**Background**

A young packaging-machinery company has its first orders from small food packers. They fill round tubs, 100 mm across the rim and 57 mm high, and stack them by hand. The company needs a single-column palletizing robot with the conveyors and stations around it. Its first two cells must be with customers in six months. About 30 a year follow.

**Goals**

- Build layers of 110 tubs, ten staggered rows of eleven, from a single file arriving 995 mm above the floor.
- Handle layers weighing up to 40 kg, and lay a 900 x 1070 mm slip sheet between layers.
- Finish one layer and one sheet a minute.
- Stack to 1.5 m above the floor on ISO 6780 pallets, 1200 x 1000 x 150 mm. Sheets come from a pile on a pallet of the same size and are used down to the last one.
- An emergency stop must neither drop a layer nor let the lift sink.
- A fitter must be able to work under the raised load carrier without relying on a drive or brake.

**Constraints**

- Floor space 6.0 x 2.5 m, height 2.8 m, all motions included. The pallets being stacked come and go from an aisle on one long side.
- At most 1.4 t without pallets and goods, so that one small truck can deliver it.
- Supply: 400 V three-phase, 6.4 kW.
- Dry indoor hall. Surfaces next to the tubs are wiped down daily.
- The cell stands inside the customer's fence. The control cabinet is a separate order.
- Works cost: €60,000 a cell without the cabinet.
- The maker is a steel and sheet-metal fabricator with its own machining. Special tooling for the whole cell may cost €5,000. Two fitters with one hoist assemble it.

**Design reasoning**

## What one layer a minute asks for

A row-by-row gripper needs ten round trips. Each takes about 3.6 s of travel and 3 s of lifting, so 66 s in all. That is too slow, so the head takes a whole layer.

The head and its arm have to be light. I allow 145 kg for everything that lifts. With 40 kg of tubs that makes 185 kg, or 1,815 N. The whole travelling unit comes to about 560 kg.

## Where the column stands

The magazine, pallet and pick-up point lie in one line, at 0, 1290 and 2507 mm. The aisle side stays open, so the column stands behind them.

| Choice | Options | Result |
|---|---|---|
| Column | Fixed, with a swinging arm | The outer stations lie up to √(1125² + 1290²) = 1,712 mm away. That is 1.5 times the moment, and it needs a wrist and a reach axis. Loses |
| | Travelling on a floor track | Constant reach of 1,125 mm and two axes. Chosen |
| Track bed | Solid plate, 4030 x 400 x 60 | 760 kg, over half the mass limit. Loses |
| | Two welded 100 x 200 x 5 tubes | Chosen |
| Lift | Ball screw 32, 2 m long, 30 lead | Needs 2,000 rpm, but whipping limits it to 15.1 x 28 / 2000² x 10⁷ = 1,060 rpm. Loses |
| | Toothed belt | A torn belt drops the load past the motor brake, so it needs a second catch. Loses |
| | Rack and pinion | Chosen for both axes, with one pinion design |

## Two axes, one pinion

The pinion has module 3 and 32 teeth, so its pitch radius is 48 mm and one turn is 301.6 mm. Both reducers are 10:1.

| | Travel | Lift |
|---|---|---|
| Range | -5 to 2895 mm | -1640 to 5 mm |
| Motor | 1.5 kW, 4.77 N·m | 3 kW, 14.3 N·m |
| Rated force (torque x 10 x 0.95 / 0.048) | 940 N | 2,830 N |
| Needed | 840 N for 1.5 m/s², rotor and friction aside | 1,815 N to hold |
| Speed | 1.5 m/s | 1.0 m/s |
| Brake force | 2,080 N | 6,250 N, 3.4 times the load |

One cycle has four travel legs, 5.0 m in all: 3.3 s plus about 4 s for speeding up and braking. Eight lift strokes of at most 1.64 m take 15 s, and gripping takes 2 s. The robot therefore needs about 24 s.

Hydraulic absorbers stand behind the limit switches. A full-speed blow is about 710 J on the travel, against 1,000 J. On the lift it is about 260 J, shared by two absorbers of 150 J.

## Keeping a metre of overhang still

The mast is a 300 x 200 x 8 tube. With all 185 kg taken 1 m out, the moment is 1.8 kN·m. I = 5.3 x 10⁷ mm⁴, so the top of a 2 m length bends M·L²/2EI = 0.33 mm. Four guide blocks, 190 mm apart in height, each see 1.8 / 0.19 / 2 = 4.7 kN against a rating of 38.7 kN.

Welding warps the mast and track. Short pads are therefore welded on, and the rail and rack seats are milled and ground afterwards.

The arm is two 80 x 80 slotted profiles between 10 mm gussets. Dowels 204 mm apart carry its moment into the carriage. A stop on the buffers gives an estimated 4.5 kN·m, so 4.5 / 0.204 / 2 = 11 kN per dowel. That is 110 MPa over 10 x 10 mm of gusset, against a yield of 240 MPa. A slot or diamond pin would concentrate this load, so all four holes are round and reamed through gusset and carriage together at assembly.

## One cup for each tub

Each of the 110 suction cups is rated at 42 N. A tub of 0.36 kg, lifted at 5 m/s², needs 5.4 N. The same cups lift the sheets. The outermost cups reach 545 mm from the middle but the sheet ends at 535 mm, so every cup has a flow check valve that closes when it leaks. Sprung holders with 25 mm of stroke take up height differences.

The cups sit in eleven flat tubes under two headers. A plain 3 mm wall gives a G1/8 thread only three turns, and welding on 110 bosses a cell means 3,300 a year. One extrusion die, with ribs that thicken the tube's floor to 6 mm, avoids both; its price must still be quoted against the tooling money.

The valve is open without current and the pump runs on at an emergency stop, so the layer stays held.

## Forming the layer

A narrow cross conveyor gathers eleven tubs. The belt table behind it holds two layers, one waiting at the stop and one forming. Its worm drive gives 0.8 x 80 x 0.55 = 35 N·m, or 540 N at the 65 mm drum radius. Two full layers and the belt's upper run weigh 880 N and drag about 350 N at an assumed friction of 0.4. A layer held at the stop rubs on the belt with 160 N more, so little is left at the rated torque; the peak is double. The friction must be measured before this motor is released.

## Pieces for thirty cells a year

Cut, bent and welded work needs no patterns or moulds. That choice follows directly from the cost and tooling limits.

| Pieces | Material | Process | What it asks of the shape |
|---|---|---|---|
| Track beams, mast tube | S235 | Sawn, drilled | Stock sections |
| Rail and rack pads | S235 | Sawn; milled and ground once welded | Spare height for facing |
| Saddle, carriage plate | S235 | Cut from plate, milled | Lanes that seat the blocks |
| Brackets, guards, posts, guides | S235 | Laser, deburred, bent | Mostly 3 mm sheet, whose long edges would cut hands as the laser leaves them |
| Pinions | 42CrMo4 | Turned, hobbed, hardened, ground | One design, two places |
| Arm and head beams | 6063-T6 | Sawn, tapped | Screws in cores and slots |
| Gussets, hangers | 6061-T6 | Cut, drilled | Flat |
| Cup tubes | 6063-T6 | Own extrusion, welded | Ribs for threads |
| Table frames, legs | 304 | Laser, deburred and bent; sawn | Wipe-down surfaces |
| Side guide | 6063-T6 | Sawn, tapped | Plain 60 x 15 bar, since slots would hold dirt beside the tubs |
| Drum hubs, journals | 304 | Turned | Hubs welded in, journals pressed and pinned |

Motors, reducers, rails, racks, bearings, belts, pump, cups, valve, sensors and energy chains are catalogue parts. This serves the six-month date.

## Cables and hose

The robot's cables enter at the track's end. Those for the travelling unit run through an energy chain between the beams and rise inside the mast. A second chain beside the mast takes the lift's cables and the 22 mm vacuum hose to the carriage. Track, mast and carriage each have an earth wire, because ball guides do not bond them.

## Assembly and service

1. Weld and machine the track, anchor it, then fit rails, rack, saddle and travel reducer.
2. Stand the finished mast on the saddle, screw it tight, then ream and dowel it, since holes made separately in saddle and foot may not meet. Fit travel motor, carriage, lift drive and pump.
3. Level the arm in the hoist, screw it tight, ream and dowel it, then hang the head.
4. Build the conveyors, anchor posts and guides, and teach the stations.

The lift pinion passes through the carriage's bore, so the drive comes out whole. For work below the head, a plain 25 mm steel pin holds the carriage on the mast. It spans 53 mm to the mast's face, so 1,815 N x 57 mm bends it with 103 N·m, or 67 MPa. An M16 screw would see 430 MPa at its 13.5 mm core, and even grade 8.8 yields at 1.5 times this load. Above a fitter that is too little. An M6 screw through the pin's flange keeps it from sliding out, both in the carriage and in its stowing place on the mast's back.

## Check against the brief

| Target | Verdict |
|---|---|
| 110-tub layers from a single file | **Missed**: nothing yet carries a row over the channel between the conveyors. A transfer unit must lift each row across within 1.8 s; its cost, mass and power are still to be worked out |
| 40 kg layer and sheet | Met by calculation; grip to be tested |
| One layer a minute | To be tested. Robot 24 s; gathering ten rows takes 37 s and advancing a layer 5 s, which leaves 1.8 s per row transfer |
| 1.5 m stack | Met: a carried layer's underside passes at 1,733 mm |
| Last sheet | Met: cups reach 150 mm |
| Emergency stop | Holding is met: the brake bears 6,250 N against 1,815 N, and the valve stays open. The stop itself isn't shown until the lift reducer's short-time rating covers 300 N·m; otherwise it needs a larger reducer or a weaker brake. A mains failure also stops the pump; holding time to be tested. The layer may then fall, so each cell comes with a lock for the fence door that stays closed without current and opens only once the layer is down. It must have an escape release inside |
| Work under the head | To be tested: the 25 mm pin needs a proof load. With a layer on the head it sees 67 MPa, where an M16 screw would see 430 MPa |
| 6.0 x 2.5 x 2.8 m | Met without the row transfer: 5.43 x 2.24 x 2.51 m, hose included |
| 1.4 t | Estimated 1.1 to 1.2 t without the row transfer; to be weighed |
| 400 V, 6.4 kW | To be tested: steady lifting takes 1.8 kW and the pump 1.5 kW, but both axes' acceleration peaks come on top. Lift 2.7, travel 1.3, pump 1.5 and conveyors 0.3 kW make 5.8 kW before rotors and losses. These must be added up, and the two peaks kept apart if the sum passes 6.4 kW |
| Pallets from the aisle | Met at the stacking place. The magazine's pallet stays behind its posts and is refilled by hand |
| Wipe-down | Met at the conveyors: the table has 304 frames and a coated belt, and the side guide is a plain bar. Fence, brackets, cheeks and snap-in strips cover the slots of the cross conveyor's beam, which would otherwise need a brush; joints of up to 1 mm remain. **Missed** at the head: its frame comes down to 60 mm above the tubs, and its open slots need a brush until strips close them too |
| Six months | To be shown by a dated plan with the row transfer, the die and all delivery times |
| €60,000, €5,000 tooling | Not costed; the full parts list must be priced before release. The shared pinion and stock sections serve them. The cup tubes need a die, and so does the cross conveyor's beam unless its section can be bought |
| Two fitters, one hoist | Not shown: the hoist's capacity must be checked against the welded track, whose beams and feet alone weigh about 280 kg |

Weak spots, with what each asks for:

- An emergency stop on the lift's brake can put 300 N·m on a reducer rated at 230 N·m. Its short-time rating must be confirmed. The drive itself is limited to 4.7 kN, or 226 N·m, since twice its rated force would give 272 N·m. Lifting 185 kg at 5 m/s² takes 2.7 kN, rotor aside.
- Gussets are matched to their carriage, and each mast to its saddle. A spare needs reaming for the next dowel size.
- The outermost tub bases overhang the given sheet by 21 mm. This stays open: the buyer must be asked whether sheets can be 1,112 mm long.

The model that follows still lacks the row transfer. That holds up its release. The fence door's lock is not among its parts either, since it sits on the customer's fence; it must be ordered with each cell.

design.py (build123d, millimetres) builds the pieces and their assembly, and ends with product, the parts list, where each made piece names the folder of its shop programs. Its other words: bodies: what moves as one, the first standing still; joins: how the copies of a body hold; joints: a tree, each at 0 in the pose drawn; couples: gears, screws, belts and cables; cables: drawn only; order: each copy with the way it comes from, and how far; show: about six seconds of the product at work; stands: false if it is held, hung or bolted down; mounted: what a wall, door or bench holds; slings: cloth or cord fast to two bodies; yearly: how many are made in a year; spec: the ratings, loads, sizes and flows of such a product; drives: what moves each axis; tools: tool points with their payload; unit: two parts of one bought reducer or screw; tolerances: datums, sizes and fits that matter, by piece. Part 1 of 6:

FILE: design.py
"""Single-column layer palletizer: a mast on a floor track lifts a vacuum head over a sheet magazine, a pallet and a belt table."""

import math
from functools import cache

from build123d import *


RIGHT, BACK, UP = Vector(1, 0, 0), Vector(0, 1, 0), Vector(0, 0, 1)
LEFT, FRONT, DOWN = -RIGHT, -BACK, -UP
SIDES = (-1, 1)

# Threads: pitch, clearance hole and counterbore
G18, G12 = 9.73, 20.96  # ISO 228 G1/8 and G1/2
PITCH = {3: 0.5, 4: 0.7, 5: 0.8, 6: 1, 8: 1.25, 10: 1.5, 12: 1.75, 14: 2, 16: 2, 20: 1.5, 36: 1.5, G18: 0.907, G12: 1.814}
CLEAR = {3: 3.4, 4: 4.5, 5: 5.5, 6: 6.6, 8: 9, 10: 11, 12: 13.5, 14: 15.5, 16: 17.5}
COUNTERBORE = {6: 11, 8: 14, 10: 18, 16: 26}
CLINCH = {5: (6.4, 8.7, 2), 6: (8.7, 11, 4)}  # self-clinching nuts: hole in the sheet, body, height
M5_CLINCH, M6_CLINCH = CLINCH[5][0], CLINCH[6][0]
SHEET = 3  # thickness and inside bend radius of brackets and frames
SINK = 9  # depth of the counterbores

# Pallets (ISO 6780) and the goods
PALLET_W, PALLET_L, PALLET_H = 1000, 1200, 150
MAGAZINE_Y, STACK_X, PICK_X, NEXT_X = -50, 1290, 2507, 3866
TUB_PITCH, TUB_H, TUB_BASE = 100, 57, 62
ROWS, ROW_TUBS = 10, 11
ROW_PITCH = TUB_PITCH * math.cos(math.radians(30))
LINE = [((k - (ROWS - 1) / 2) * ROW_PITCH, SIDES[k % 2] * TUB_PITCH / 4) for k in range(ROWS)]  # one zigzag line across a layer
LINES_Y = [(k - (ROW_TUBS - 1) / 2) * TUB_PITCH for k in range(ROW_TUBS)]
SLIP_W, SLIP_L, SLIP_T, LAYERS = 900, 1070, 2, 6

# Size 30 profile rail and block
RAIL_W, RAIL_H, RAIL_WAIST, RAIL_PITCH, RAIL_SINK = 28, 26, 20.5, 80, 12
GUIDE_H, BLOCK_W, BLOCK_L, BLOCK_HOLES = 45, 60, 97.4, 40
PAD_W, PAD_STOCK, PAD_T, TRACK_PAD_L, MAST_PAD_L = 40, 18, 11.5, 800, 1040  # welded on in short lengths, then milled and ground
SEAT_W, SEAT_DEPTH, FACING = 74, 3.5, 1.5  # lanes that seat the blocks, height of all datum shoulders, and facing stock

# Rack and pinion, the same on both axes
MODULE, TEETH, BACKLASH = 3, 32, 0.15
TRACK_RACK, MAST_RACK = (3, 1125), (2, 1000)  # so many lengths, cut back to whole teeth
TOOTH_PITCH, PINION_R = math.pi * MODULE, MODULE * TEETH / 2
RACK_W, RACK_SCREW_PITCH, LEDGE_W, RACK_DOWEL, RACK_DOWEL_IN = 30, 125, 20, (8, 40), 35
RACK_SCREW_LINE = RACK_W - MODULE - LEDGE_W / 2  # behind the pitch line
PINION_W, PINION_L, PINION_HUB, PINION_OUT = 32, 46, 60, 66
WASHER_D, WASHER_T = 44, 8
SHAFT_D, KEY_W, KEY_H, KEY_L, KEY_SEAT = 32, 10, 8, 40, 5  # DIN 6885 key
KEY_Z = PINION_L / 2 + 1 - PINION_OUT
PILOT_D, REDUCER_HOLES, REDUCER_FLANGE_T, RATIO = 110, 92, 16, 10  # output face of a frame 115 planetary reducer, bolt circle 130
HUB_D, HUB_SCREW_X, HUB_SCREW_Y, HUB_SCREW_Z = 70, 25, 5, 22  # clamping hub at the reducer's input
TRAVEL_SERVO = dict(flange=130, flange_t=12, body=124, length=140, cap=18, pilot=110, holes=102.5, screw=8, shaft=22, shaft_l=55)
LIFT_SERVO = dict(flange=176, flange_t=18, body=156, length=175, cap=42, pilot=114.3, holes=141.4, screw=12, shaft=35, shaft_l=70)
TRAVEL_REDUCER = dict(flange=120, body=100, adaptor=34, length=154, key_ways=False, ribs=0)
LIFT_REDUCER = dict(flange=140, body=132, adaptor=40, length=163, key_ways=True, ribs=5)

# Track
TRACK_Y, TRACK_X0, TRACK_X1 = 1125, -430, 3600
TRACK_L, TRACK_MID = TRACK_X1 - TRACK_X0, (TRACK_X0 + TRACK_X1) / 2
TRAVEL = (-5, 2895)
TRIP = 2  # the limit switches of both axes open this far past the range
FOOT_L, FOOT_W, FOOT_T, FOOT_PITCH = 320, 540, 25, 1835
FOOT_JACKS, FOOT_ANCHORS = (120, 480), (260, 480)
GUSSET_SIZE, GUSSET_T, GUSSET_SPAN = 60, 10, 184
BEAM_W, BEAM_H, BEAM_WALL, GAUGE = 100, 200, 5, 300
BEAM_TOP, TROUGH = FOOT_T + BEAM_H, GAUGE - BEAM_W
TIE_W, TIE_H, TIE_Z, TIE_PITCH = 60, 30, 49, 760
TRAY_L, TRAY_W, TRAY_H, TRAY_SPAN, TRAY_Y = 1950, 112, 30, 1980, TRACK_Y - 42
TRAY_Z = TIE_Z + TIE_H / 2
TRACK_RAIL_L, LEDGE_H, LEDGE_STOCK = 4000, 40, 45
TRACK_RAIL_Z = BEAM_TOP + PAD_T
TRACK_PITCH_Y = TRACK_Y + TROUGH / 2 - RACK_W + MODULE
END_W, END_T, END_Z, BULKHEAD_H, END_HOLES = 440, 12, 30, 180, (170, 110)
BULKHEAD_Z = FOOT_T + BEAM_H / 2
SOCKET_CUT, SOCKET_HOLES, SOCKET_WINDOW = (86, 35), (103, 32), (126, 54)  # size 16 B heavy-duty connector
STRIKER_X, STRIKER_Y, STRIKER_W, STRIKER_T, STRIKER_L, STRIKER_HOLES = 135, 45, 120, 40, 150, (-50, -26, 26, 50)  # 5 clear of the rack
STRIKER_SCREWS = [(STRIKER_X + x, STRIKER_Y) for x in STRIKER_HOLES]
TRAVEL_BUFFER = dict(thread=36, body=130, flats=41, collar=15, rod=12, stroke=50, cap=30, cap_l=10)
BUFFER_GAP, BUFFER_Z, STOP_T = 5, 150, 20
RIB_L, RIB_W, RIB_SPAN = 200, 70, 56
TRACK_SENSOR_X, TRACK_SENSOR_Z, TRACK_SENSOR_OUT, TRACK_SENSOR_HOLES, TRACK_SENSOR_DROP = 285, 215, 20, 130, 19
DOG_L, DOG_W, DOG_T, DOG_HOLES = 70, 16, 10, 40  # trips the travel's limit switches
DOG_X = TRACK_SENSOR_X - TRAVEL[0] + TRIP + DOG_L / 2
TRACK_SENSORS_X = (TRACK_SENSOR_X, DOG_X + DOG_L / 2 + TRAVEL[1] + TRIP)
SENSOR_WAY, SENSOR_WAY_END, SENSOR_WAY_Y, SENSOR_WAY_Z = 16, 100, -25, 12  # holes for the sensor leads

# Saddle, measured from the mast's centre
SADDLE_X0, SADDLE_X1, SADDLE_W, SADDLE_T = -225, 365, 400, 20
SADDLE_MID, SADDLE_Z = (SADDLE_X0 + SADDLE_X1) / 2, TRACK_RAIL_Z + GUIDE_H
SADDLE_TOP = SADDLE_Z + SADDLE_T
SADDLE_BLOCKS = [(x, s * GAUGE / 2) for x in (-90, 300) for s in SIDES]
TRAVEL_DRIVE = (275, TRACK_PITCH_Y - PINION_R - TRACK_Y)
CABLE_WAY, CABLE_WAY_AT = (90, 110), (0, -35)
SKIRT_H, SKIRT_LIP, SKIRT_T, SKIRT_SCREWS = 62, 26, 2, (-275, 0, 275)
GUARD_X, GUARD_W, GUARD_H, GUARD_FOOT, GUARD_HOLES, GUARD_HOLE_OUT = 288, 120, 115, 38, 90, 24
GUARDS = ((-100, -1), (118, 1))  # y of the upright, and the way its foot points
BELLOWS_W, BELLOWS_H, BELLOWS_PITCH, BELLOWS_LAP, BELLOWS_LAP_T, BELLOWS_SCREWS = 410, 70, 130, 12, 2, (-150, 0, 150)
CLOTH = 1

# Energy chains
CHAIN_SKIN, CHAIN_PIN, CHAIN_PIN_IN = 1.5, 10, 14
CHAIN_W, CHAIN_H, CHAIN_R, CHAIN_WALL, CHAIN_LINK, CHAIN_TAB, CHAIN_HOLES = 100, 35, 80, 4, 50, 30, 76
TRACK_CHAIN_X, TRACK_CHAIN_FIXED, TRACK_CHAIN_MOVING = -270, 1720, 150
TRACK_CHAIN_Z = TRAY_Z + SHEET + CHAIN_H / 2 + CHAIN_R
DRIVER_X, DRIVER_T = TRACK_CHAIN_X + TRACK_CHAIN_MOVING + CHAIN_TAB / 2, SADDLE_Z - SEAT_DEPTH - TRACK_CHAIN_Z - CHAIN_R - CHAIN_H / 2
DRIVER_HOLES = 40
DRIVER_SCREWS = [(DRIVER_X, TRAY_Y - TRACK_Y + s * DRIVER_HOLES / 2) for s in SIDES]
MAST_CHAIN_X, MAST_CHAIN_FRONT, MAST_CHAIN_Z, MAST_CHAIN_FIXED, MAST_CHAIN_MOVING = 212, 975, 1570, 80, 840
MAST_CHAIN_BACK = MAST_CHAIN_FRONT + 2 * CHAIN_R + CHAIN_H
CHAIN_PLATE_Z, CHAIN_PLATE_H, CHAIN_PLATE_W, CHAIN_PLATE_SCREWS, CHAIN_PLATE_SCREW_Y = 1490, 322, 120, (30, 161, 292), 22

# Mast
MAST_W, MAST_D, MAST_WALL, MAST_L = 300, 200, 8, 2148
BASE_W, BASE_D, BASE_T, BASE_STOCK = 400, 380, 22, 25
BASE_SCREWS = [(x, y) for x in (-180, 0, 180) for y in (-166, 0, 166) if x or y]
BASE_DOWELS = [(150, -166), (60, 166)]  # where a reamer passes rails and fins
MAST_Z = SADDLE_TOP + BASE_T
MAST_TOP, MAST_FACE = MAST_Z + MAST_L, TRACK_Y - MAST_D / 2
FIN_H, FIN_FOOT, FIN_TIP, FIN_T, FIN_X = 900, 90, 45, 10, 128
FIN_HOLES = ((27, 775, 26), (30, 668, 34), (33, 538, 42), (36, 418, 48))  # out, up, diameter
FIN_SLOT = (38, 200, 160, 48)  # out, up, length, width
CAP_D, CAP_T, CAP_WINDOW, CAP_HOLES = 278, 12, (115, 68), (182, 108)
MAST_PORT_D, MAST_PORT_Y, MAST_PORTS_Z = 50, 18, (1860, 2394)
PUMP_PORT_Z, MOTOR_PORT_X, MOTOR_PORT_Z = 680, 50, 530
MAST_RAIL_L, MAST_RAIL_Z, MAST_GAUGE = 2120, 1400, 220
MAST_RACK_Z, RACK_PAD_T, RACK_PAD_STOCK = 1455, 16.5, 22
LIFT_SENSOR_OUT, LIFT_SENSOR_Y, LIFT_SENSOR_HOLES = 22, 1020, (30, 52)
LIFT = (-1640, 5)  # down to the last sheet on the pallet
LIFT_BUFFER = dict(thread=20, body=70, flats=14, collar=6, rod=8, stroke=20, cap=8, cap_l=0)
LOCK_AT, LOCK_STOW = (0, 172), (-90, 1300)  # for service a plain pin holds the raised carriage on the mast
LOCK_PIN, LOCK_FLANGE, LOCK_GRIP, LOCK_SCREW_X = (25, 100), (54, 8), 25, 20
LOCK_BORE, LOCK_HOLE = 25.2, 27  # in the carriage, and in the mast's front

# Earth points on the bulkhead, the mast's back and the carriage
TRACK_EARTH, MAST_EARTHS, CARRIAGE_EARTH = (0, 70), [(MOTOR_PORT_X - 15, 610), (85, 1850)], (40, 230)
EARTH_LUG_W, EARTH_LUG_T, EARTH_LUG_L, EARTH_LUG_TUBE, EARTH_WASHER_T = 8.5, 1.7, 20, 4.8, 0.6

# Pump shelf
TUBE, SHELF_SPAN, SHELF_POST_Z, SHELF_POST_L, SHELF_SCREWS_Z = 40, 124, 335, 420, (525, 730)
SHELF_Z, SHELF_L, SHELF_W, SHELF_T, SHELF_ARM_L, BRACE_L, BRACE_T = 485, 410, 360, 10, 440, 370, 20
PUMP_X = -440
PUMP_SCREWS = [(x, y) for x in (-80, 140) for y in (-15, 125)]

# Carriage and arm, at the top of the lift
CARRIAGE_W, CARRIAGE_H, CARRIAGE_T, CARRIAGE_Z = 290, 444, 25, 2000
CARRIAGE_BACK = MAST_FACE - PAD_T - GUIDE_H
CARRIAGE_FRONT = CARRIAGE_BACK - CARRIAGE_T
NOTCH_X, NOTCH_Z = 90, 290
CARRIAGE_BLOCKS = [(s * MAST_GAUGE / 2, z) for s in SIDES for z in (60, 250)]
LIFT_DRIVE = (-12, 368)
MAST_PITCH_X = LIFT_DRIVE[0] + PINION_R
CARRIAGE_HOLES = [(-38, 55), (38, 55), (78, 318), (78, 418)]
TOP_BUFFERS_X, LOW_BUFFERS_X, LOW_BUFFER_OUT = (-105, 58), (-60, 60), 12
SHROUD_R, SHROUD_H, SHROUD_T, SHROUD_SCREWS = 58, 53, 2, [(-71, -30), (-71, 30)]  # round the lift pinion
FLAG_Z, FLAG_HOLES, FLAG_REACH, FLAG_FINGER = 410, 20, 36, (5, 33)
LIFT_SENSORS_Z = [CARRIAGE_Z + FLAG_Z + edge + end + s * TRIP for s, edge, end in zip(SIDES, FLAG_FINGER, LIFT)]
ARM_CELL, ARM_TIP = 40, -635
ARM_H, ARM_L = 2 * ARM_CELL, CARRIAGE_FRONT - ARM_TIP - ARM_CELL
ARM_X = (CARRIAGE_W - ARM_H) / 2
ARM_SLOTS_X = [i * ARM_X + j * ARM_CELL / 2 for i in SIDES for j in SIDES]
WING_L, WING_H, WING_T, WING_PITCH = 703, 242, 10, 110
WING_ROOT_SCREWS = [26 + 34 * k for k in range(6)]
WING_DOWELS, WING_DOWEL, MAST_DOWEL, DOWEL_SEAT = (12, 216), (10, 30), (12, 40), 18
WING_ARM_SCREWS = [(136 + k * WING_PITCH, z) for k in range(6) for z in (ARM_CELL / 2, 3 * ARM_CELL / 2)]
WING_SLOTS = [(81 + k * WING_PITCH, 96 + 32 * j) for k, count in enumerate((4, 3, 2, 1, 1)) for j in range(count)]

# Slotted aluminium profiles by grid size: mouth, lip, depth, half width of the chamber, web, core hole
SLOTS = {40: (8.2, 4.5, 12.2, 10.5, 1.5, 6.8), 30: (8.2, 2.2, 9, 8, 1.5, 6.8)}

# Head
HANGER_W, HANGER_T, HANGERS_Y = 80, 10, (-360, 0, 360)
SPACER_CELL, SPACER_W, SPACER_SCREWS_X = 30, 380, (-130, -45, 45, 130)
SPACER_SINK = 10
SPACER_X = (SPACER_W - SPACER_CELL) / 2
HEAD_W, HEAD_L = 1000, 1280
HEAD_TOP = CARRIAGE_Z - HANGER_T - 2 * SPACER_CELL
HEAD_X, HEAD_Y = (HEAD_W - ARM_CELL) / 2, (HEAD_L - ARM_CELL) / 2  # centre lines of the frame
COVER_H, COVER_T, COVER_SCREWS_Y = 62, 2, (-580, -290, 0, 290, 580)
CUP_TUBE_W, CUP_TUBE_H, CUP_TUBE_L, VACUUM_PORT = 80, 20, 840, 20
HEADER_W, HEADER_H, HEADER_L, HEADER_X, LUG_L, LUG_T = 60, 40, 1160, 346, 55, 5
CUP_D, CUP_DROP = 40, 120
CUP_STUD, CUP_RIB_W = 6, 16
CUP_Z = HEAD_TOP - CUP_TUBE_H - CUP_DROP
BOSS_D, BOSS_H, SWITCH_X, SWITCH_BOSS_D, SWITCH_BORE, SWITCH_THREAD = 32, 20, 87, 20, 8.8, 8
BOARD_W, BOARD_L, BOARD_T, BOARD_HOLES, BOARD_AT, STANDOFF_H = 80, 110, 1.6, (70, 100), (250, 400), 8
BOARD_PLATE_W, BOARD_PLATE_HOLES, BOARD_WAY = 100, 60, (270, 575)
STACK_SENSOR, SENSOR_ARM_W, SENSOR_ARM_HOLES = (LINE[7][0] + ROW_PITCH / 3, LINES_Y[-1] + LINE[8][1]), 26, 40  # over the sheets, between three tubs
BOARD_PLUGS, BOARD_PLUG_Y = {"stack": -25, "vacuum": -10.5, "valve": 2, "cabinet": 19}, 30

# Magazine posts and pallet guides
POST_H, POST_LEG, POST_X, POST_Y, POST_TAB, POST_TAB_L = 1105, 100, 510, -657, 42, 88
SIDE_POST_W, SIDE_POST_D, SIDE_POST_Y, SIDE_POST_KNEE, SIDE_POST_LEAN, POST_FOOT_T = 75, 68, -82, 1022, 35, 8
FLOOR_GUIDE_SPAN, FLOOR_GUIDE_Y, FLOOR_GUIDE_L, FLOOR_GUIDE_H, FLARE_L, FLARE_ANGLE = 1014, -205, 735, 100, 95, 35
FLOOR_FLANGE, FLOOR_HOLE_OUT, FLOOR_HOLE_PITCH = 55, 36, 270
BACK_STOP_L, SHEET_STOP_T, SHEET_STOP_LEGS, SHEET_STOP_GAP = 900, 25, (90, 60), 1

# Belt table
TABLE_X0, TABLE_X1, TABLE_Y, TABLE_Z0, TABLE_Z1, TABLE_FLANGE = 1994, 4385, 665, 835, 980, 30
BELT_TOP, BELT_T, BELT_W = 995, 3, 1240
DRUM_D, DRUM_L, DRUM_CROWN, DRUM_TUBE_D, DRUM_WALL, TAIL_X, DRUM_X = 130, 1260, 0.5, 114.3, 3, 2095, 4280
DRUM_Z = BELT_TOP - BELT_T - DRUM_D / 2
V_GUIDE_Y, V_GUIDE, V_GROOVE = 612, (6, 4, 4), (7, 4.5, 5)  # K6 strip under the belt's rear edge, and its groove: root, tip, height
BED_X0, BED_X1, BED_W, BED_T = 2190, 4190, 1210, 2
MEMBERS_X, MEMBER_HOLES, MEMBER_HOLE_Z, MEMBER_H = (2305, 2880, 3455, 4030), (22, 67), 938, 80
JOURNAL_D, COLLAR_D, COLLAR_L, DRIVE_JOURNAL_L, IDLE_JOURNAL_L = 25, 32, 16.5, 128, 40
HUB_RIM, HUB_BORE, HUB_BOSS_D, HUB_BOSS_L = 10, 28, 40, 20
UNIT_L, UNIT_W, UNIT_H, UNIT_T, UNIT_HUB, UNIT_HOLES = 130, 68, 35.8, 14, 27, 99  # UCFL205 flange unit
UNIT_MIDDLE, UNIT_SEAT, UNIT_RING_W, UNIT_RIM, UNIT_RING_L = 16, 52, 17, 33.7, 34.1
GRUB_Z, GRUB_L, GRUB_WAYS = 31, 6, (LEFT, BACK)
TAIL_BEARING, NOSE_BEARING = (25, 52, 15, 33.6), (12, 28, 8, 17.1)  # 6205 and 6001: bore, outside, width, inner ring
TIGHT = 0.02  # N7 seats for outer rings that turn, and the tight end of each dowel
HUB_L, CARRIER_T, TAKE_UP, SLEEVE_D, STAY_D = 25, 8, 25, 32, 16
CARRIER_ENDS, CARRIER_H, TAKE_UP_LUG = (-52, 130), 88, (29, 40)
DRUM_KEY, DRUM_KEY_SEAT = (8, 7, 50), 4  # DIN 6885 key
CARRIER_SCREWS = [(42, -12), (91, 32), (116, -27)]  # from the tail axle
SLEEVE_L, TAIL_AXLE_L = TABLE_Y - SHEET - CARRIER_T - DRUM_L / 2, 2 * (TABLE_Y - SHEET - 1)
TAIL_GUARD_TOP, TAIL_EAR, TAIL_GUARD_SCREWS, TAKE_UP_WAY = 1010, 32, [(18, 950), (18, 991)], 20
LAYER_STOP_X, LAYER_STOP_TOP = PICK_X + LINE[0][0] - TUB_PITCH / 2 - 1, BELT_TOP + TUB_H + 5
LAYER_EYE, ROW_EYES_Y, ROW_EYE_Z, EYE_OUT = (505, 1030), (-500, 600), 1017, 10
WORM_Y, WORM_W, WORM_OFFSET, WORM_FLANGE_Z, WORM_RATIO, WORM_HOLES, FLAT_MOTOR_HOLES = -751, 92, 50, -78, 80, [(-74, -40), (-74, 40)], 92
DRUM_KEY_OUT = -WORM_Y - DRUM_L / 2 - HUB_BOSS_L
MOUNT_D, MOUNT_L, MOUNT_THREAD, MOUNT_WASHER = 40, -WORM_Y - WORM_W / 2 - TABLE_Y, 8, (8.4, 16, 1.6)  # rubber mounts take the reducer's torque
CHANNEL_X, CHANNEL_L, CHANNEL_W, CHANNEL_H, CHANNEL_Z, CHANNEL_HOLES, CHANNEL_HOLE_Z = 4345, 1270, 85, 32, 998, 36, 968
BOX_AT, BOX_HOLES, BOX_SOCKETS, BOX_SOCKET_L = (3680, 905), (140, 60), [(-1, 30), (1, 24), (1, 44)], 14  # terminal box
LEGS_X, END_LEG_X, LEG_Z, LEG_WALL, LEG_PLATE_T, NUT_PLATE_T, END_LEG_TOP, BRACKET_T = (2485, 3885), 4360, 137, 2, 5, 15, 813, 5
LEG_Y = TABLE_Y + LEG_PLATE_T + TUBE / 2
LEG_KNEE, LEG_HOLES, LEG_HOLES_Z = 815, (56, 40), 890
LEG_TIE_W, LEG_TIE_H, LEG_TIE_Z, TOP_TIE_Z, LONG_TIE_Y, TIE_PLATE_T, TIE_PLATE_HOLES = 30, 50, 202, 785, 505, 8, 80
TIE_SPARE_HOLES = 80
LINK_IN, LINK_HOLES = 17, (-52, -28)  # ties the end legs to the side frames, beside the top tie
LINK_T, LINK_REACH = TABLE_Z0 - END_LEG_TOP - NUT_PLATE_T - BRACKET_T, LEG_Y - TABLE_Y + LINK_IN
LONG_TIE_L = END_LEG_X - LEGS_X[1] - LEG_TIE_W - 2 * TIE_PLATE_T

# Side guide
GUIDE_POSTS_X, GUIDE_POST_Y, CLAMP_Z, GUIDE_Z = (2405, 3186, 3967), 720, 929, 1040
GUIDE_X0, GUIDE_X1, GUIDE_Y, GUIDE_BAR = 2068, 4290, 640, (15, 60)
ROD_D, POST_ROD_L, CROSS_ROD_L, CLAMP_D, CLAMP_NOSE, CLAMP_HEAD_BASE, KNOB_STUD = 12, 190, 130, 25, 20, 30, 25
POST_ROD_STUD, CROSS_ROD_STUD = (8, 11), (5, 5.5)  # thread and length

# Cross conveyor
CROSS_X, CROSS_W, CROSS_H, CROSS_Y0, CROSS_Y1, CROSS_SLOT_Z, CROSS_BELT_W = 4450, 85, 75, -770, 1070, 957, 70
ROLLER_D, ROLLER_L, NOSE_Y, CROSS_DRUM_Y = 60, 80, -808, 1110
ROLLER_Z = BELT_TOP - BELT_T - ROLLER_D / 2
CHEEK_R, CHEEK_Z, CHEEK_Y0, CHEEK_SCREWS_Y, NOSE_SCREWS_Y = 72, 911, 775, (810, 905, 1035), (-755, -725)
FENCE_L, FENCE_Z0, FENCE_Z1, FENCE_SCREWS_Y = 1419, 925, 1028, (-560, 0, 560)
LONG_STRIP_L, SHORT_STRIP_L, SHORT_STRIP_Y = 1339, 64, 742.5  # close the beam's slots between brackets, fence and cheeks
CHEEK_STAYS, CHEEK_RIM_R = [(CROSS_DRUM_Y, CHEEK_Z), (1022, 908)], 62
DRUM_STUB = 11

# Bought parts
PLUG_OUT, PLUG_L, SENSOR_L, SENSOR_GAP, SENSOR_HOLE, PUMP_END, HOSE_D, VALVE_INLET, BOX_W = 34, 40, 55, 2, 12.5, 190, 22, 66, 120
UNION_D, GLAND_X, GLAND_OUT, GLAND_L = 30, 35, 40, 22
SPRING_PIN_D, SPRING_PIN_L, SPRING_PIN_WALL, SPRING_PIN_CHAMFER, SPRING_PIN_SLOT = 6, 40, 1.2, 1.3, 0.72  # ISO 8752
HEXAGON = {8: (13, 5.3), 12: (18, 7.5), 14: (21, 8.8), 16: (24, 10)}  # across flats, head height
SOCKET_HEADS = {  # diameter, height, key
    "ISO4762": {3: (5.5, 3, 2.5), 4: (7, 4, 3), 5: (8.5, 5, 4), 6: (10, 6, 5), 8: (13, 8, 6), 10: (16, 10, 8), 12: (18, 12, 10), 16: (24, 16, 14)},
    "ISO7380": {5: (9.5, 2.75, 3), 6: (10.5, 3.3, 4), 8: (14, 4.4, 5), 10: (17.5, 5.5, 6)},
    "ISO4026": {6: (6, 4.25, 3)},
    "ISO10642": {5: (11.2, 3.1, 3), 8: (17.92, 4.96, 5)},
}


# ---------------------------------------------------------------- features that many pieces share


def grid(dx, dy, x=0, y=0):
    """The four corners of a hole pattern."""
    return [(x + i * dx / 2, y + j * dy / 2) for i in SIDES for j in SIDES]


def row(count, pitch, middle=0):
    return [middle + (k - (count - 1) / 2) * pitch for k in range(count)]


def rail_holes(length):
    return row(length // RAIL_PITCH, RAIL_PITCH)


def rack_holes(count, length):
    return row(count * length // RACK_SCREW_PITCH, RACK_SCREW_PITCH)


def rack_dowels(count, length):
    return [x for middle in row(count, length) for x in row(2, length - 2 * RACK_DOWEL_IN, middle)]


def block_seats(gauge, width):
    """Two lanes across a plate; the first one's outer wall is the datum that its blocks are pushed against."""
    datum = -(gauge + BLOCK_W) / 2
    return [(datum, datum + SEAT_W), ((gauge - SEAT_W) / 2, width / 2)]


def block_holes(blocks):
    return [p for x, y in blocks for p in grid(BLOCK_HOLES, BLOCK_HOLES, x, y)]


def at(origin, z=UP, x=None):
    """A place whose z axis, and x axis if it matters, point as given."""
    return Plane(origin=origin, z_dir=z, x_dir=x if x is not None else RIGHT if z.X == 0 else BACK if z.Y == 0 else UP).location


def block(xs, ys, zs, mode=Mode.ADD):
    with Locations([tuple(sum(span) / 2 for span in (xs, ys, zs))]):
        Box(*(abs(b - a) for a, b in (xs, ys, zs)), mode=mode)


def boss(points, way, d, length, mode=Mode.ADD):
    with Locations([at(p, way) for p in points]):
        Cylinder(d / 2, length, align=(Align.CENTER, Align.CENTER, Align.MIN), mode=mode)


def drill(points, way, d, depth):
    boss(points, way, d, depth, Mode.SUBTRACT)


def tap(points, way, d, depth):
    """Blind threads, with the core hole three pitches deeper."""
    drill(points, way, d, depth)
    drill(points, way, round(d - PITCH[d] + 0.01, 1), depth + 3 * PITCH[d])


def pierce(points, d):
    """Round holes in the open sketch."""
    with Locations(points):
        Circle(d / 2, mode=Mode.SUBTRACT)


def outline(plane, corners):
    with BuildSketch(plane) as sketch:
        with BuildLine():
            Polyline(corners, close=True)
        make_face()
    return sketch.sketch


def turned(corners, mode=Mode.ADD):
    """A body of revolution about z, from (diameter, z) corners."""
    revolve(outline(Plane.XZ, [(d / 2, z) for d, z in corners]), Axis.Z, mode=mode)


def tube_section(plane, w, h, wall, r):
    with BuildSketch(plane) as sketch:
        RectangleRounded(w, h, r)
        if r > wall:
            RectangleRounded(w - 2 * wall, h - 2 * wall, r - wall, mode=Mode.SUBTRACT)
        else:
            Rectangle(w - 2 * wall, h - 2 * wall, mode=Mode.SUBTRACT)
    return sketch.sketch


def fold(plane, corners, span, t=SHEET):
    """A bent sheet from span[0] to span[1] along the plane's normal. One face runs through the corners, the metal lies to its left, and the inside radius is t."""
    points = [Vector(*p) for p in corners]
    ways = [(b - a).normalized() for a, b in zip(points, points[1:])]
    lefts = [Vector(-w.Y, w.X) for w in ways]
    others = [p + (a + b) * (t / (1 + a.dot(b))) for p, a, b in zip(points, lefts[:1] + lefts, lefts + lefts[-1:])]
    with BuildSketch(plane.offset(span[0])) as section:
        with BuildLine():
            Polyline(points + others[::-1], close=True)
        make_face()
        for k in range(1, len(points) - 1):
            inner, outer = (others[k], points[k]) if ways[k].dot(lefts[k - 1]) > 0 else (points[k], others[k])
            fillet(section.vertices().sort_by_distance(inner)[0], t)
            fillet(section.vertices().sort_by_distance(outer)[0], 2 * t)
    extrude(section.sketch, amount=span[1] - span[0], dir=plane.z_dir)


def slot_corners(cell):
    """A T-slot that opens toward +y from a face on y = 0."""
    mouth, lip, depth, half, web, _ = SLOTS[cell]
    side = [(mouth / 2, 0), (mouth / 2, -lip), (half, -lip), (half, half + web - cell / 2), (cell / 2 - depth - web, -depth)]
    return side[::-1] + [(-x, y) for x, y in side]


def profile_section(cell, across, high):
    """Slotted profile of across x high cells, with a core hole in each cell and a hollow between them."""
    _, _, depth, half, web, core = SLOTS[cell]
    xs, ys, floor, skin = row(across, cell), row(high, cell), cell / 2 - depth - web, cell / 2 - 2 * web
    side = [(depth + floor - half, -skin), (depth + floor - half, -half), (depth, -floor), (depth, floor), (depth + floor - half, half), (depth + floor - half, skin)]
    with BuildSketch() as section:
        RectangleRounded(across * cell, high * cell, cell / 15)
        with Locations([Pos(x, s * high * cell / 2) * Rot(Z=90 - 90 * s) for x in xs for s in SIDES] + [Pos(s * across * cell / 2, y) * Rot(Z=-90 * s) for y in ys for s in SIDES]):
            Polygon(slot_corners(cell), align=None, mode=Mode.SUBTRACT)
        with Locations([Pos(x, y) for x in row(across - 1, cell) for y in ys] + [Pos(x, y) * Rot(Z=90) for x in xs for y in row(high - 1, cell)]):
            Polygon(side + [(-x, -y) for x, y in side], align=None, mode=Mode.SUBTRACT)
        if across > 1:
            Rectangle(2 * depth, 2 * depth + cell / 2, mode=Mode.SUBTRACT)
            Rectangle(2 * depth + cell / 2, 2 * depth, mode=Mode.SUBTRACT)
        pierce([(x, y) for x in xs for y in ys], core)
        if cell == ARM_CELL:
            pierce(grid(across * cell - 10, high * cell - 10), 5)
    return section.sketch


def profile_beam(cell, across, length):
    """A profile two cells high, along z, with its core holes tapped M8 at both ends."""
    with BuildPart() as beam:
        extrude(profile_section(cell, across, 2), amount=length / 2, both=True)
        for s in SIDES:
            drill([(x, y, s * length / 2) for x in row(across, cell) for y in row(2, cell)], DOWN * s, 8, 24)
    return beam.part


def profile_end(cell, length, stations):
    """A cross profile along z; M8 screws pass through it at the stations, with their heads on the slots' floor."""
    with BuildPart() as end:
        extrude(profile_section(cell, 1, 2), amount=length / 2, both=True)
        mouths = [(cell / 2, y, z) for y in row(2, cell) for z in stations]
        drill(mouths, LEFT, CLEAR[8], cell)
        drill(mouths, LEFT, COUNTERBORE[8], SLOTS[cell][2])
    return end.part


def rail_pad(length):
    """A flat bar along x with a seat and a datum shoulder for a rail."""
    with BuildPart() as pad:
        block(row(2, length), row(2, PAD_W), (0, PAD_T))
        block(row(2, length), (RAIL_W / 2, PAD_W / 2), (PAD_T, PAD_T + SEAT_DEPTH))
        drill([(x, 0, PAD_T) for x in rail_holes(length)], DOWN, 8, PAD_T)
    return pad.part


def rack_seat(length, t):
    """A flat bar along x; the rack is set to its pinion, screwed down and then dowelled."""
    with BuildPart() as bar:
        block(row(2, length), row(2, LEDGE_W), (0, t))
        if t > 20:
            tap([(x, 0, t) for x in rack_holes(1, length)], DOWN, 8, 18)
        else:
            drill([(x, 0, t) for x in rack_holes(1, length)], DOWN, 8, t)
        drill([(x, 0, t) for x in rack_dowels(1, length)], DOWN, RACK_DOWEL[0] - TIGHT, RACK_DOWEL[1] - RACK_W + 2)
    return bar.part


# ---------------------------------------------------------------- track


def make_track_beam():
    with BuildPart() as beam:
        extrude(tube_section(Plane.YZ, BEAM_W, BEAM_H, BEAM_WALL, 2 * BEAM_WALL), amount=TRACK_L / 2, both=True)
        z = TRACK_SENSOR_Z - TRACK_SENSOR_DROP - BULKHEAD_Z
        drill([(x, -BEAM_W / 2, z) for middle in TRACK_SENSORS_X for x in row(2, TRACK_SENSOR_HOLES, middle - TRACK_MID)], BACK, 5, BEAM_WALL)
        drill([(x - TRACK_MID, -BEAM_W / 2, SENSOR_WAY_Z) for x in TRACK_SENSORS_X], BACK, SENSOR_WAY, BEAM_WALL)
        drill([(TRACK_L / 2 - SENSOR_WAY_END, BEAM_W / 2, SENSOR_WAY_Z)], FRONT, SENSOR_WAY, BEAM_WALL)
        drill([(x, 0, BEAM_H / 2) for x in rail_holes(TRACK_RAIL_L)], DOWN, 8, BEAM_WALL)  # tapped through the pad after welding
    return beam.part


def make_track_foot():
    with BuildPart() as foot:
        with BuildSketch():
            RectangleRounded(FOOT_L, FOOT_W, 8)
            pierce(grid(*FOOT_ANCHORS), 20)  # for M16 floor anchors
            pierce(grid(*FOOT_JACKS), 16)
        extrude(amount=FOOT_T)
    return foot.part


def make_foot_gusset():
    with BuildPart() as gusset:
        with BuildSketch():
            Polygon((0, 0), (GUSSET_SIZE, 0), (GUSSET_SIZE, 10), (10, GUSSET_SIZE), (0, GUSSET_SIZE), align=None)
        extrude(amount=GUSSET_T)
    return gusset.part


def make_track_tie():
    with BuildPart() as tie:
        extrude(tube_section(Plane.YZ, TIE_W, TIE_H, SHEET, 2 * SHEET), amount=TROUGH / 2, both=True)
    return tie.part


def make_chain_tray():
    with BuildPart() as tray:
        fold(Plane.YZ, [(-TRAY_W / 2, TRAY_H), (-TRAY_W / 2, 0), (TRAY_W / 2, 0), (TRAY_W / 2, TRAY_H)], (-TRAY_L / 2, TRAY_L / 2))
        x = TRACK_CHAIN_X + TRACK_CHAIN_FIXED + CHAIN_TAB / 2 - TRACK_MID + TRAY_SPAN / 2
        drill([(x, y, 0) for y in row(2, CHAIN_HOLES)], UP, M6_CLINCH, SHEET)
    return tray.part


def make_bulkhead():
    with BuildPart() as bulkhead:
        with BuildSketch():
            Rectangle(TROUGH, BULKHEAD_H)
            RectangleRounded(*SOCKET_CUT, 3, mode=Mode.SUBTRACT)
            pierce(grid(*END_HOLES), 10)
            pierce(grid(*SOCKET_HOLES), 4)
            pierce([TRACK_EARTH], 5)
        extrude(amount=END_T)
    return bulkhead.part


def make_end_plate():
    with BuildPart() as plate:
        with BuildSketch():
            with Locations((0, (END_Z + SADDLE_TOP) / 2 - BULKHEAD_Z)):
                RectangleRounded(END_W, SADDLE_TOP - END_Z, 6)
            RectangleRounded(*SOCKET_WINDOW, 6, mode=Mode.SUBTRACT)
            pierce(grid(*END_HOLES), CLEAR[10])
        extrude(amount=END_T)
        tap([(x, SADDLE_TOP - BULKHEAD_Z, END_T / 2) for x in BELLOWS_SCREWS], FRONT, 5, 12)
    return plate.part


def make_buffer_plate():
    with BuildPart() as plate:
        with BuildSketch():
            root = TROUGH / 2 - STRIKER_Y
            Polygon((-30, 40), (-30, -40), (root - 20, -100), (root, -100), (root, 40), align=None)
            pierce([(0, 0)], TRAVEL_BUFFER["thread"])
        extrude(amount=STOP_T)
    return plate.part


def make_buffer_rib():  # spreads a blow on the buffer along the beam's wall
    with BuildPart() as rib:
        with BuildSketch():
            Polygon((0, 0), (RIB_L, 0), (RIB_L, 10), (10, RIB_W), (0, RIB_W), align=None)
        extrude(amount=GUSSET_T)
    return rib.part


def make_track_rail_pad():
    return rail_pad(TRACK_PAD_L)


def make_track_rack_ledge():
    return rack_seat(TRACK_RACK[1], LEDGE_H)


def make_track_sensor_bracket():
    with BuildPart() as bracket:
        fold(Plane.YZ, [(0, -30), (0, 0), (-34, 0)], (-85, 85))
        drill([(x, 0, -TRACK_SENSOR_DROP) for x in row(2, TRACK_SENSOR_HOLES)], FRONT, CLEAR[5], SHEET)
        drill([(0, -TRACK_SENSOR_OUT, 0)], DOWN, SENSOR_HOLE, SHEET)
    return bracket.part


# ---------------------------------------------------------------- rack and pinion


def toothed_rack(count, length):
    """Pitch line on y = 0, with a gap in the middle."""
    teeth, slope = int(count * length / TOOTH_PITCH), math.tan(math.radians(20))
    end, floor = teeth * TOOTH_PITCH / 2, -1.25 * MODULE
    root, tip = TOOTH_PITCH / 4 - floor * slope, TOOTH_PITCH / 4 - MODULE * slope
    flanks = [p for x in row(teeth, TOOTH_PITCH) for p in ((x - root, floor), (x - tip, MODULE), (x + tip, MODULE), (x + root, floor))]
    with BuildPart() as rack:
        extrude(outline(Plane.XY, flanks + [(end, floor), (end, MODULE - RACK_W), (-end, MODULE - RACK_W), (-end, floor)]), amount=RACK_W, dir=UP)
        with Locations([(x, -RACK_SCREW_LINE, RACK_W) for x in rack_holes(count, length)]):
            CounterBoreHole(CLEAR[8] / 2, COUNTERBORE[8] / 2, SINK)
        drill([(x, -RACK_SCREW_LINE, 0) for x in rack_dowels(count, length)], UP, RACK_DOWEL[0], RACK_W)
    return rack.part


def make_track_rack():
    return toothed_rack(*TRACK_RACK)


def make_mast_rack():
    return toothed_rack(*MAST_RACK)


@cache
def make_pinion():
    angle = math.radians(20)
    base, root, tip = PINION_R * math.cos(angle), PINION_R - 1.25 * MODULE, PINION_R + MODULE

    def flank(r, tooth, side):
        roll = math.acos(min(base / r, 1))
        half = (TOOTH_PITCH / 2 - BACKLASH) / (2 * PINION_R) + math.tan(angle) - angle - math.tan(roll) + roll
        turn = 2 * math.pi * tooth / TEETH + side * half
        return r * math.cos(turn), r * math.sin(turn)

    radii = [base + (tip - base) * share for share in (0, 0.1, 0.3, 0.6, 1)]
    with BuildPart() as pinion:
        with BuildSketch():
            with BuildLine():
                for k in range(TEETH):
                    for side in SIDES:
                        Line(flank(root, k, side), flank(base, k, side))
                        Spline([flank(r, k, side) for r in radii])
                    RadiusArc(flank(tip, k, -1), flank(tip, k, 1), -tip)
                    RadiusArc(flank(root, k, 1), flank(root, k + 1, -1), -root)
            make_face()
        extrude(amount=PINION_W)
        turned([(0, PINION_W), (PINION_HUB, PINION_W), (PINION_HUB, PINION_L - 1), (PINION_HUB - 2, PINION_L), (0, PINION_L)])
        turned([(0, 0), (SHAFT_D, 0), (SHAFT_D, PINION_L - 1), (SHAFT_D + 2, PINION_L), (0, PINION_L)], Mode.SUBTRACT)
        block((0, SHAFT_D / 2 + KEY_H - KEY_SEAT + 0.3), (-KEY_W / 2, KEY_W / 2), (0, PINION_L), Mode.SUBTRACT)
    return pinion.part


def make_pinion_washer():
    with BuildPart() as washer:
        boss([(0, 0, 0)], UP, WASHER_D, WASHER_T)
        with Locations((0, 0, WASHER_T)):
            CounterSinkHole(CLEAR[8] / 2, 9, counter_sink_angle=90)
    return washer.part


# ---------------------------------------------------------------- saddle


def guard_holes():
    return [(x, y + s * GUARD_HOLE_OUT) for y, s in GUARDS for x in row(2, GUARD_HOLES, GUARD_X)]


def make_saddle():
    """The blocks' seats lie on z = 0."""
    with BuildPart() as saddle:
        with BuildSketch(Plane.XY.offset(-SEAT_DEPTH)):
            with Locations(((SADDLE_X0 + SADDLE_X1) / 2, 0)):
                Rectangle(SADDLE_X1 - SADDLE_X0, SADDLE_W)
            with Locations(CABLE_WAY_AT):
                RectangleRounded(*CABLE_WAY, 12, mode=Mode.SUBTRACT)
            pierce([TRAVEL_DRIVE], PILOT_D)
            pierce(BASE_SCREWS, 16)
            pierce(BASE_DOWELS + [(STRIKER_X, STRIKER_Y)], MAST_DOWEL[0] - TIGHT)
            pierce(grid(REDUCER_HOLES, REDUCER_HOLES, *TRAVEL_DRIVE), 8)
            pierce(guard_holes(), 6)
            pierce([(x, y) for x in (SADDLE_X0 + BELLOWS_LAP / 2, SADDLE_X1 - BELLOWS_LAP / 2) for y in BELLOWS_SCREWS], 5)
        extrude(amount=SEAT_DEPTH + SADDLE_T)
        for lane in block_seats(GAUGE, SADDLE_W):
            block((SADDLE_X0, SADDLE_X1), lane, (-SEAT_DEPTH, 0), Mode.SUBTRACT)
        chamfer([e for e in saddle.edges().filter_by(GeomType.CIRCLE).group_by(Axis.Z)[-1] if e.radius > PILOT_D / 2 - 1], 1)
        for d, holes in ((8, block_holes(SADDLE_BLOCKS)), (6, DRIVER_SCREWS)):
            with Locations([(x, y, SADDLE_T) for x, y in holes]):
                CounterBoreHole(CLEAR[d] / 2, COUNTERBORE[d] / 2, SINK)
        with Locations([(x, y, SADDLE_T) for x, y in STRIKER_SCREWS]):
            CounterBoreHole(CLEAR[10] / 2, COUNTERBORE[10] / 2, SINK + 2)
        for s in SIDES:
            tap([(SADDLE_MID + x, s * SADDLE_W / 2, SADDLE_T / 2) for x in SKIRT_SCREWS], FRONT * s, 5, 12)
    return saddle.part


def make_saddle_skirt():
    """Hides the blocks; the front one's lip carries the switch dog."""
    with BuildPart() as skirt:
        fold(Plane.YZ, [(-SKIRT_LIP, -SKIRT_H), (0, -SKIRT_H), (0, 0)], (SADDLE_X0 - SADDLE_MID, SADDLE_X1 - SADDLE_MID), SKIRT_T)
        drill([(x, 0, -SADDLE_T / 2) for x in SKIRT_SCREWS], FRONT, CLEAR[5], SKIRT_T)
        drill([(x, -TRACK_SENSOR_OUT, -SKIRT_H) for x in row(2, DOG_HOLES, DOG_X - SADDLE_MID)], UP, CLEAR[5], SKIRT_T)
    return skirt.part


def make_switch_dog():  # as long as the buffers' stroke and more
    with BuildPart() as dog:
        block(row(2, DOG_L), row(2, DOG_W), (-DOG_T, 0))
        drill([(x, 0, 0) for x in row(2, DOG_HOLES)], DOWN, 5, DOG_T)
    return dog.part


def make_striker():
    with BuildPart() as striker:
        block(row(2, STRIKER_W), row(2, STRIKER_T), (-STRIKER_L, 0))
        tap([(x, 0, 0) for x in STRIKER_HOLES], DOWN, 10, 25)
        drill([(0, 0, 0)], DOWN, MAST_DOWEL[0], MAST_DOWEL[1] - DOWEL_SEAT + 3)
    return striker.part


def make_chain_driver():
    with BuildPart() as driver:
        block((-CHAIN_TAB / 2, CHAIN_TAB / 2), (-CHAIN_W / 2, CHAIN_W / 2), (0, DRIVER_T))
        drill([(0, y, 0) for y in row(2, CHAIN_HOLES) + row(2, DRIVER_HOLES)], UP, 6, DRIVER_T)
    return driver.part


def make_drive_guard():
    with BuildPart() as guard:
        fold(Plane.YZ, [(0, GUARD_H), (0, 0), (GUARD_FOOT, 0)], (-GUARD_W / 2, GUARD_W / 2))
        drill([(x, GUARD_HOLE_OUT, 0) for x in row(2, GUARD_HOLES)], UP, CLEAR[6], SHEET)
    return guard.part


# ---------------------------------------------------------------- mast


def make_mast_tube():
    with BuildPart() as tube:
        extrude(tube_section(Plane.XY, MAST_W, MAST_D, MAST_WALL, 2 * MAST_WALL), amount=MAST_L)
        side = MAST_W / 2
        drill([(side, MAST_PORT_Y, z - MAST_Z) for z in MAST_PORTS_Z], LEFT, MAST_PORT_D, MAST_WALL)
        drill([(-side, 0, PUMP_PORT_Z - MAST_Z)], RIGHT, MAST_PORT_D, MAST_WALL)
        drill([(MOTOR_PORT_X, MAST_D / 2, MOTOR_PORT_Z - MAST_Z)], FRONT, MAST_PORT_D, MAST_WALL)
        drill([(side, MAST_CHAIN_BACK + CHAIN_PLATE_SCREW_Y - TRACK_Y, CHAIN_PLATE_Z + z - MAST_Z) for z in CHAIN_PLATE_SCREWS], LEFT, 6, MAST_WALL)
        drill([(-side, LIFT_SENSOR_Y + y - TRACK_Y, z - MAST_Z) for y in LIFT_SENSOR_HOLES for z in LIFT_SENSORS_Z], RIGHT, 6, MAST_WALL)
        drill([(-side, SENSOR_WAY_Y, z - MAST_Z) for z in LIFT_SENSORS_Z], RIGHT, SENSOR_WAY, MAST_WALL)
        drill([(-side, y, z - MAST_Z) for y in row(2, SHELF_SPAN) for z in SHELF_SCREWS_Z], RIGHT, 8, MAST_WALL)
        drill([(x, MAST_D / 2, z - MAST_Z) for x, z in MAST_EARTHS], FRONT, 5, MAST_WALL)
        drill([(LOCK_AT[0], -MAST_D / 2, CARRIAGE_Z + LOCK_AT[1] - MAST_Z)], BACK, LOCK_HOLE, MAST_WALL)
        drill([(LOCK_STOW[0], MAST_D / 2, LOCK_STOW[1] - MAST_Z)], FRONT, LOCK_BORE, MAST_WALL)
        drill([(LOCK_STOW[0] + LOCK_SCREW_X, MAST_D / 2, LOCK_STOW[1] - MAST_Z)], FRONT, 6, MAST_WALL)
        pads = [(x, MAST_RAIL_Z + z) for x in row(2, MAST_GAUGE) for z in rail_holes(MAST_RAIL_L)] + [(MAST_PITCH_X + RACK_SCREW_LINE, MAST_RACK_Z + z) for z in rack_holes(*MAST_RACK)]
        drill([(x, -MAST_D / 2, z - MAST_Z) for x, z in pads], BACK, 8, MAST_WALL)  # tapped through the pads after welding
    return tube.part


def make_mast_foot():
    with BuildPart() as foot:
        with BuildSketch():
            RectangleRounded(BASE_W, BASE_D, 6)
            with Locations(CABLE_WAY_AT):
                RectangleRounded(*CABLE_WAY, 12, mode=Mode.SUBTRACT)
            pierce(BASE_DOWELS, MAST_DOWEL[0])
        extrude(amount=BASE_T)
        with Locations([(x, y, BASE_T) for x, y in BASE_SCREWS]):
            CounterBoreHole(CLEAR[16] / 2, COUNTERBORE[16] / 2, SINK)
    return foot.part


def make_mast_fin():
    with BuildPart() as fin:
        with BuildSketch() as sketch:
            Polygon((0, 0), (FIN_FOOT, 0), (FIN_FOOT, FIN_SLOT[1]), (FIN_TIP, FIN_H), (0, FIN_H), align=None)
            fillet(sketch.vertices().sort_by_distance((FIN_TIP, FIN_H))[0], 12)
            for out, up, d in FIN_HOLES:
                pierce([(out, up)], d)
            with Locations(FIN_SLOT[:2]):
                SlotOverall(*FIN_SLOT[2:], rotation=90, mode=Mode.SUBTRACT)
        extrude(amount=FIN_T)
    return fin.part


def make_mast_rail_pad():
    return rail_pad(MAST_PAD_L)


def make_mast_rack_pad():
    return rack_seat(MAST_RACK[1], RACK_PAD_T)


def make_mast_top_flange():
    with BuildPart() as flange:
        with BuildSketch():
            RectangleRounded(MAST_W - 2 * MAST_WALL - 0.4, MAST_D - 2 * MAST_WALL - 0.4, MAST_WALL + 1)
            RectangleRounded(*CAP_WINDOW, 8, mode=Mode.SUBTRACT)
            pierce(grid(*CAP_HOLES), 8)
        extrude(amount=CAP_T)
    return flange.part


def make_mast_cap():
    with BuildPart() as cap:
        with BuildSketch():
            with Locations((0, (MAST_D - CAP_D) / 2)):
                RectangleRounded(MAST_W, CAP_D, 4)
            RectangleRounded(*CAP_WINDOW, 8, mode=Mode.SUBTRACT)
        extrude(amount=CAP_T)
        with Locations([(x, y, CAP_T) for x, y in grid(*CAP_HOLES)]):
            CounterSinkHole(CLEAR[8] / 2, 9, counter_sink_angle=90)
    return cap.part

def make_chain_plate():
    with BuildPart() as plate:
        fold(Plane.XY, [(0, 36), (0, 0), (CHAIN_PLATE_W, 0)], (0, CHAIN_PLATE_H))
        drill([(0, CHAIN_PLATE_SCREW_Y, z) for z in CHAIN_PLATE_SCREWS], RIGHT, CLEAR[6], SHEET)
        middle = MAST_CHAIN_X - MAST_W / 2
        drill([(x, 0, MAST_CHAIN_Z + MAST_CHAIN_FIXED + CHAIN_TAB / 2 - CHAIN_PLATE_Z) for x in row(2, CHAIN_HOLES, middle)], BACK, M6_CLINCH, SHEET)
        with BuildSketch(Plane.XZ):  # slots for cable ties
            with Locations((middle, CHAIN_PLATE_H - 62)):
                with GridLocations(66, 16, 2, 6):
                    SlotOverall(20, 7)
        extrude(amount=-SHEET, mode=Mode.SUBTRACT)
    return plate.part


def make_service_pin():  # a screw through its flange keeps it from sliding out, in use and when stowed
    (d, length), (flange, t) = LOCK_PIN, LOCK_FLANGE
    with BuildPart() as pin:
        turned([(0, -length), (d - 4, -length), (d, 2 - length), (d, 0), (flange, 0), (flange, t), (d, t), (d, t + LOCK_GRIP), (0, t + LOCK_GRIP)])
        drill([(LOCK_SCREW_X, 0, 0)], UP, CLEAR[6], t)
    return pin.part


def make_lift_sensor_bracket():
    with BuildPart() as bracket:
        fold(Plane.XY, [(-38, 0), (0, 0), (0, 64)], (-15, 15))
        drill([(0, y, 0) for y in LIFT_SENSOR_HOLES], LEFT, CLEAR[6], SHEET)
        drill([(-LIFT_SENSOR_OUT, 0, 0)], BACK, SENSOR_HOLE, SHEET)
    return bracket.part


def make_shelf_post():
    with BuildPart() as post:
        extrude(tube_section(Plane.XY, TUBE, TUBE, SHEET, 4), amount=SHELF_POST_L)
        drill([(TUBE / 2, 0, z - SHELF_POST_Z) for z in SHELF_SCREWS_Z], LEFT, CLEAR[8], SHEET)
        drill([(-TUBE / 2, 0, z - SHELF_POST_Z) for z in SHELF_SCREWS_Z], RIGHT, COUNTERBORE[8], SHEET)  # the heads pass the outer wall
    return post.part


def make_shelf_arm():
    with BuildPart() as arm:
        extrude(tube_section(Plane.YZ, TUBE, TUBE, SHEET, 4), amount=-SHELF_ARM_L)
    return arm.part


def make_shelf_brace():  # cut from plate, since the saw cannot mitre a tube so flat
    drop = SHELF_Z - TUBE - SHELF_POST_Z - 5
    with BuildPart() as brace:
        with BuildSketch():
            Polygon((0, -drop), (0, 30 - drop), (110 - BRACE_L, 0), (-BRACE_L + 14, 0), (-BRACE_L + 14, -4), align=None)
        extrude(amount=BRACE_T)
    return brace.part


def make_shelf_plate():
    with BuildPart() as plate:
        with BuildSketch():
            RectangleRounded(SHELF_L, SHELF_W, 6)
            pierce(PUMP_SCREWS, CLEAR[10])
        extrude(amount=SHELF_T)
    return plate.part
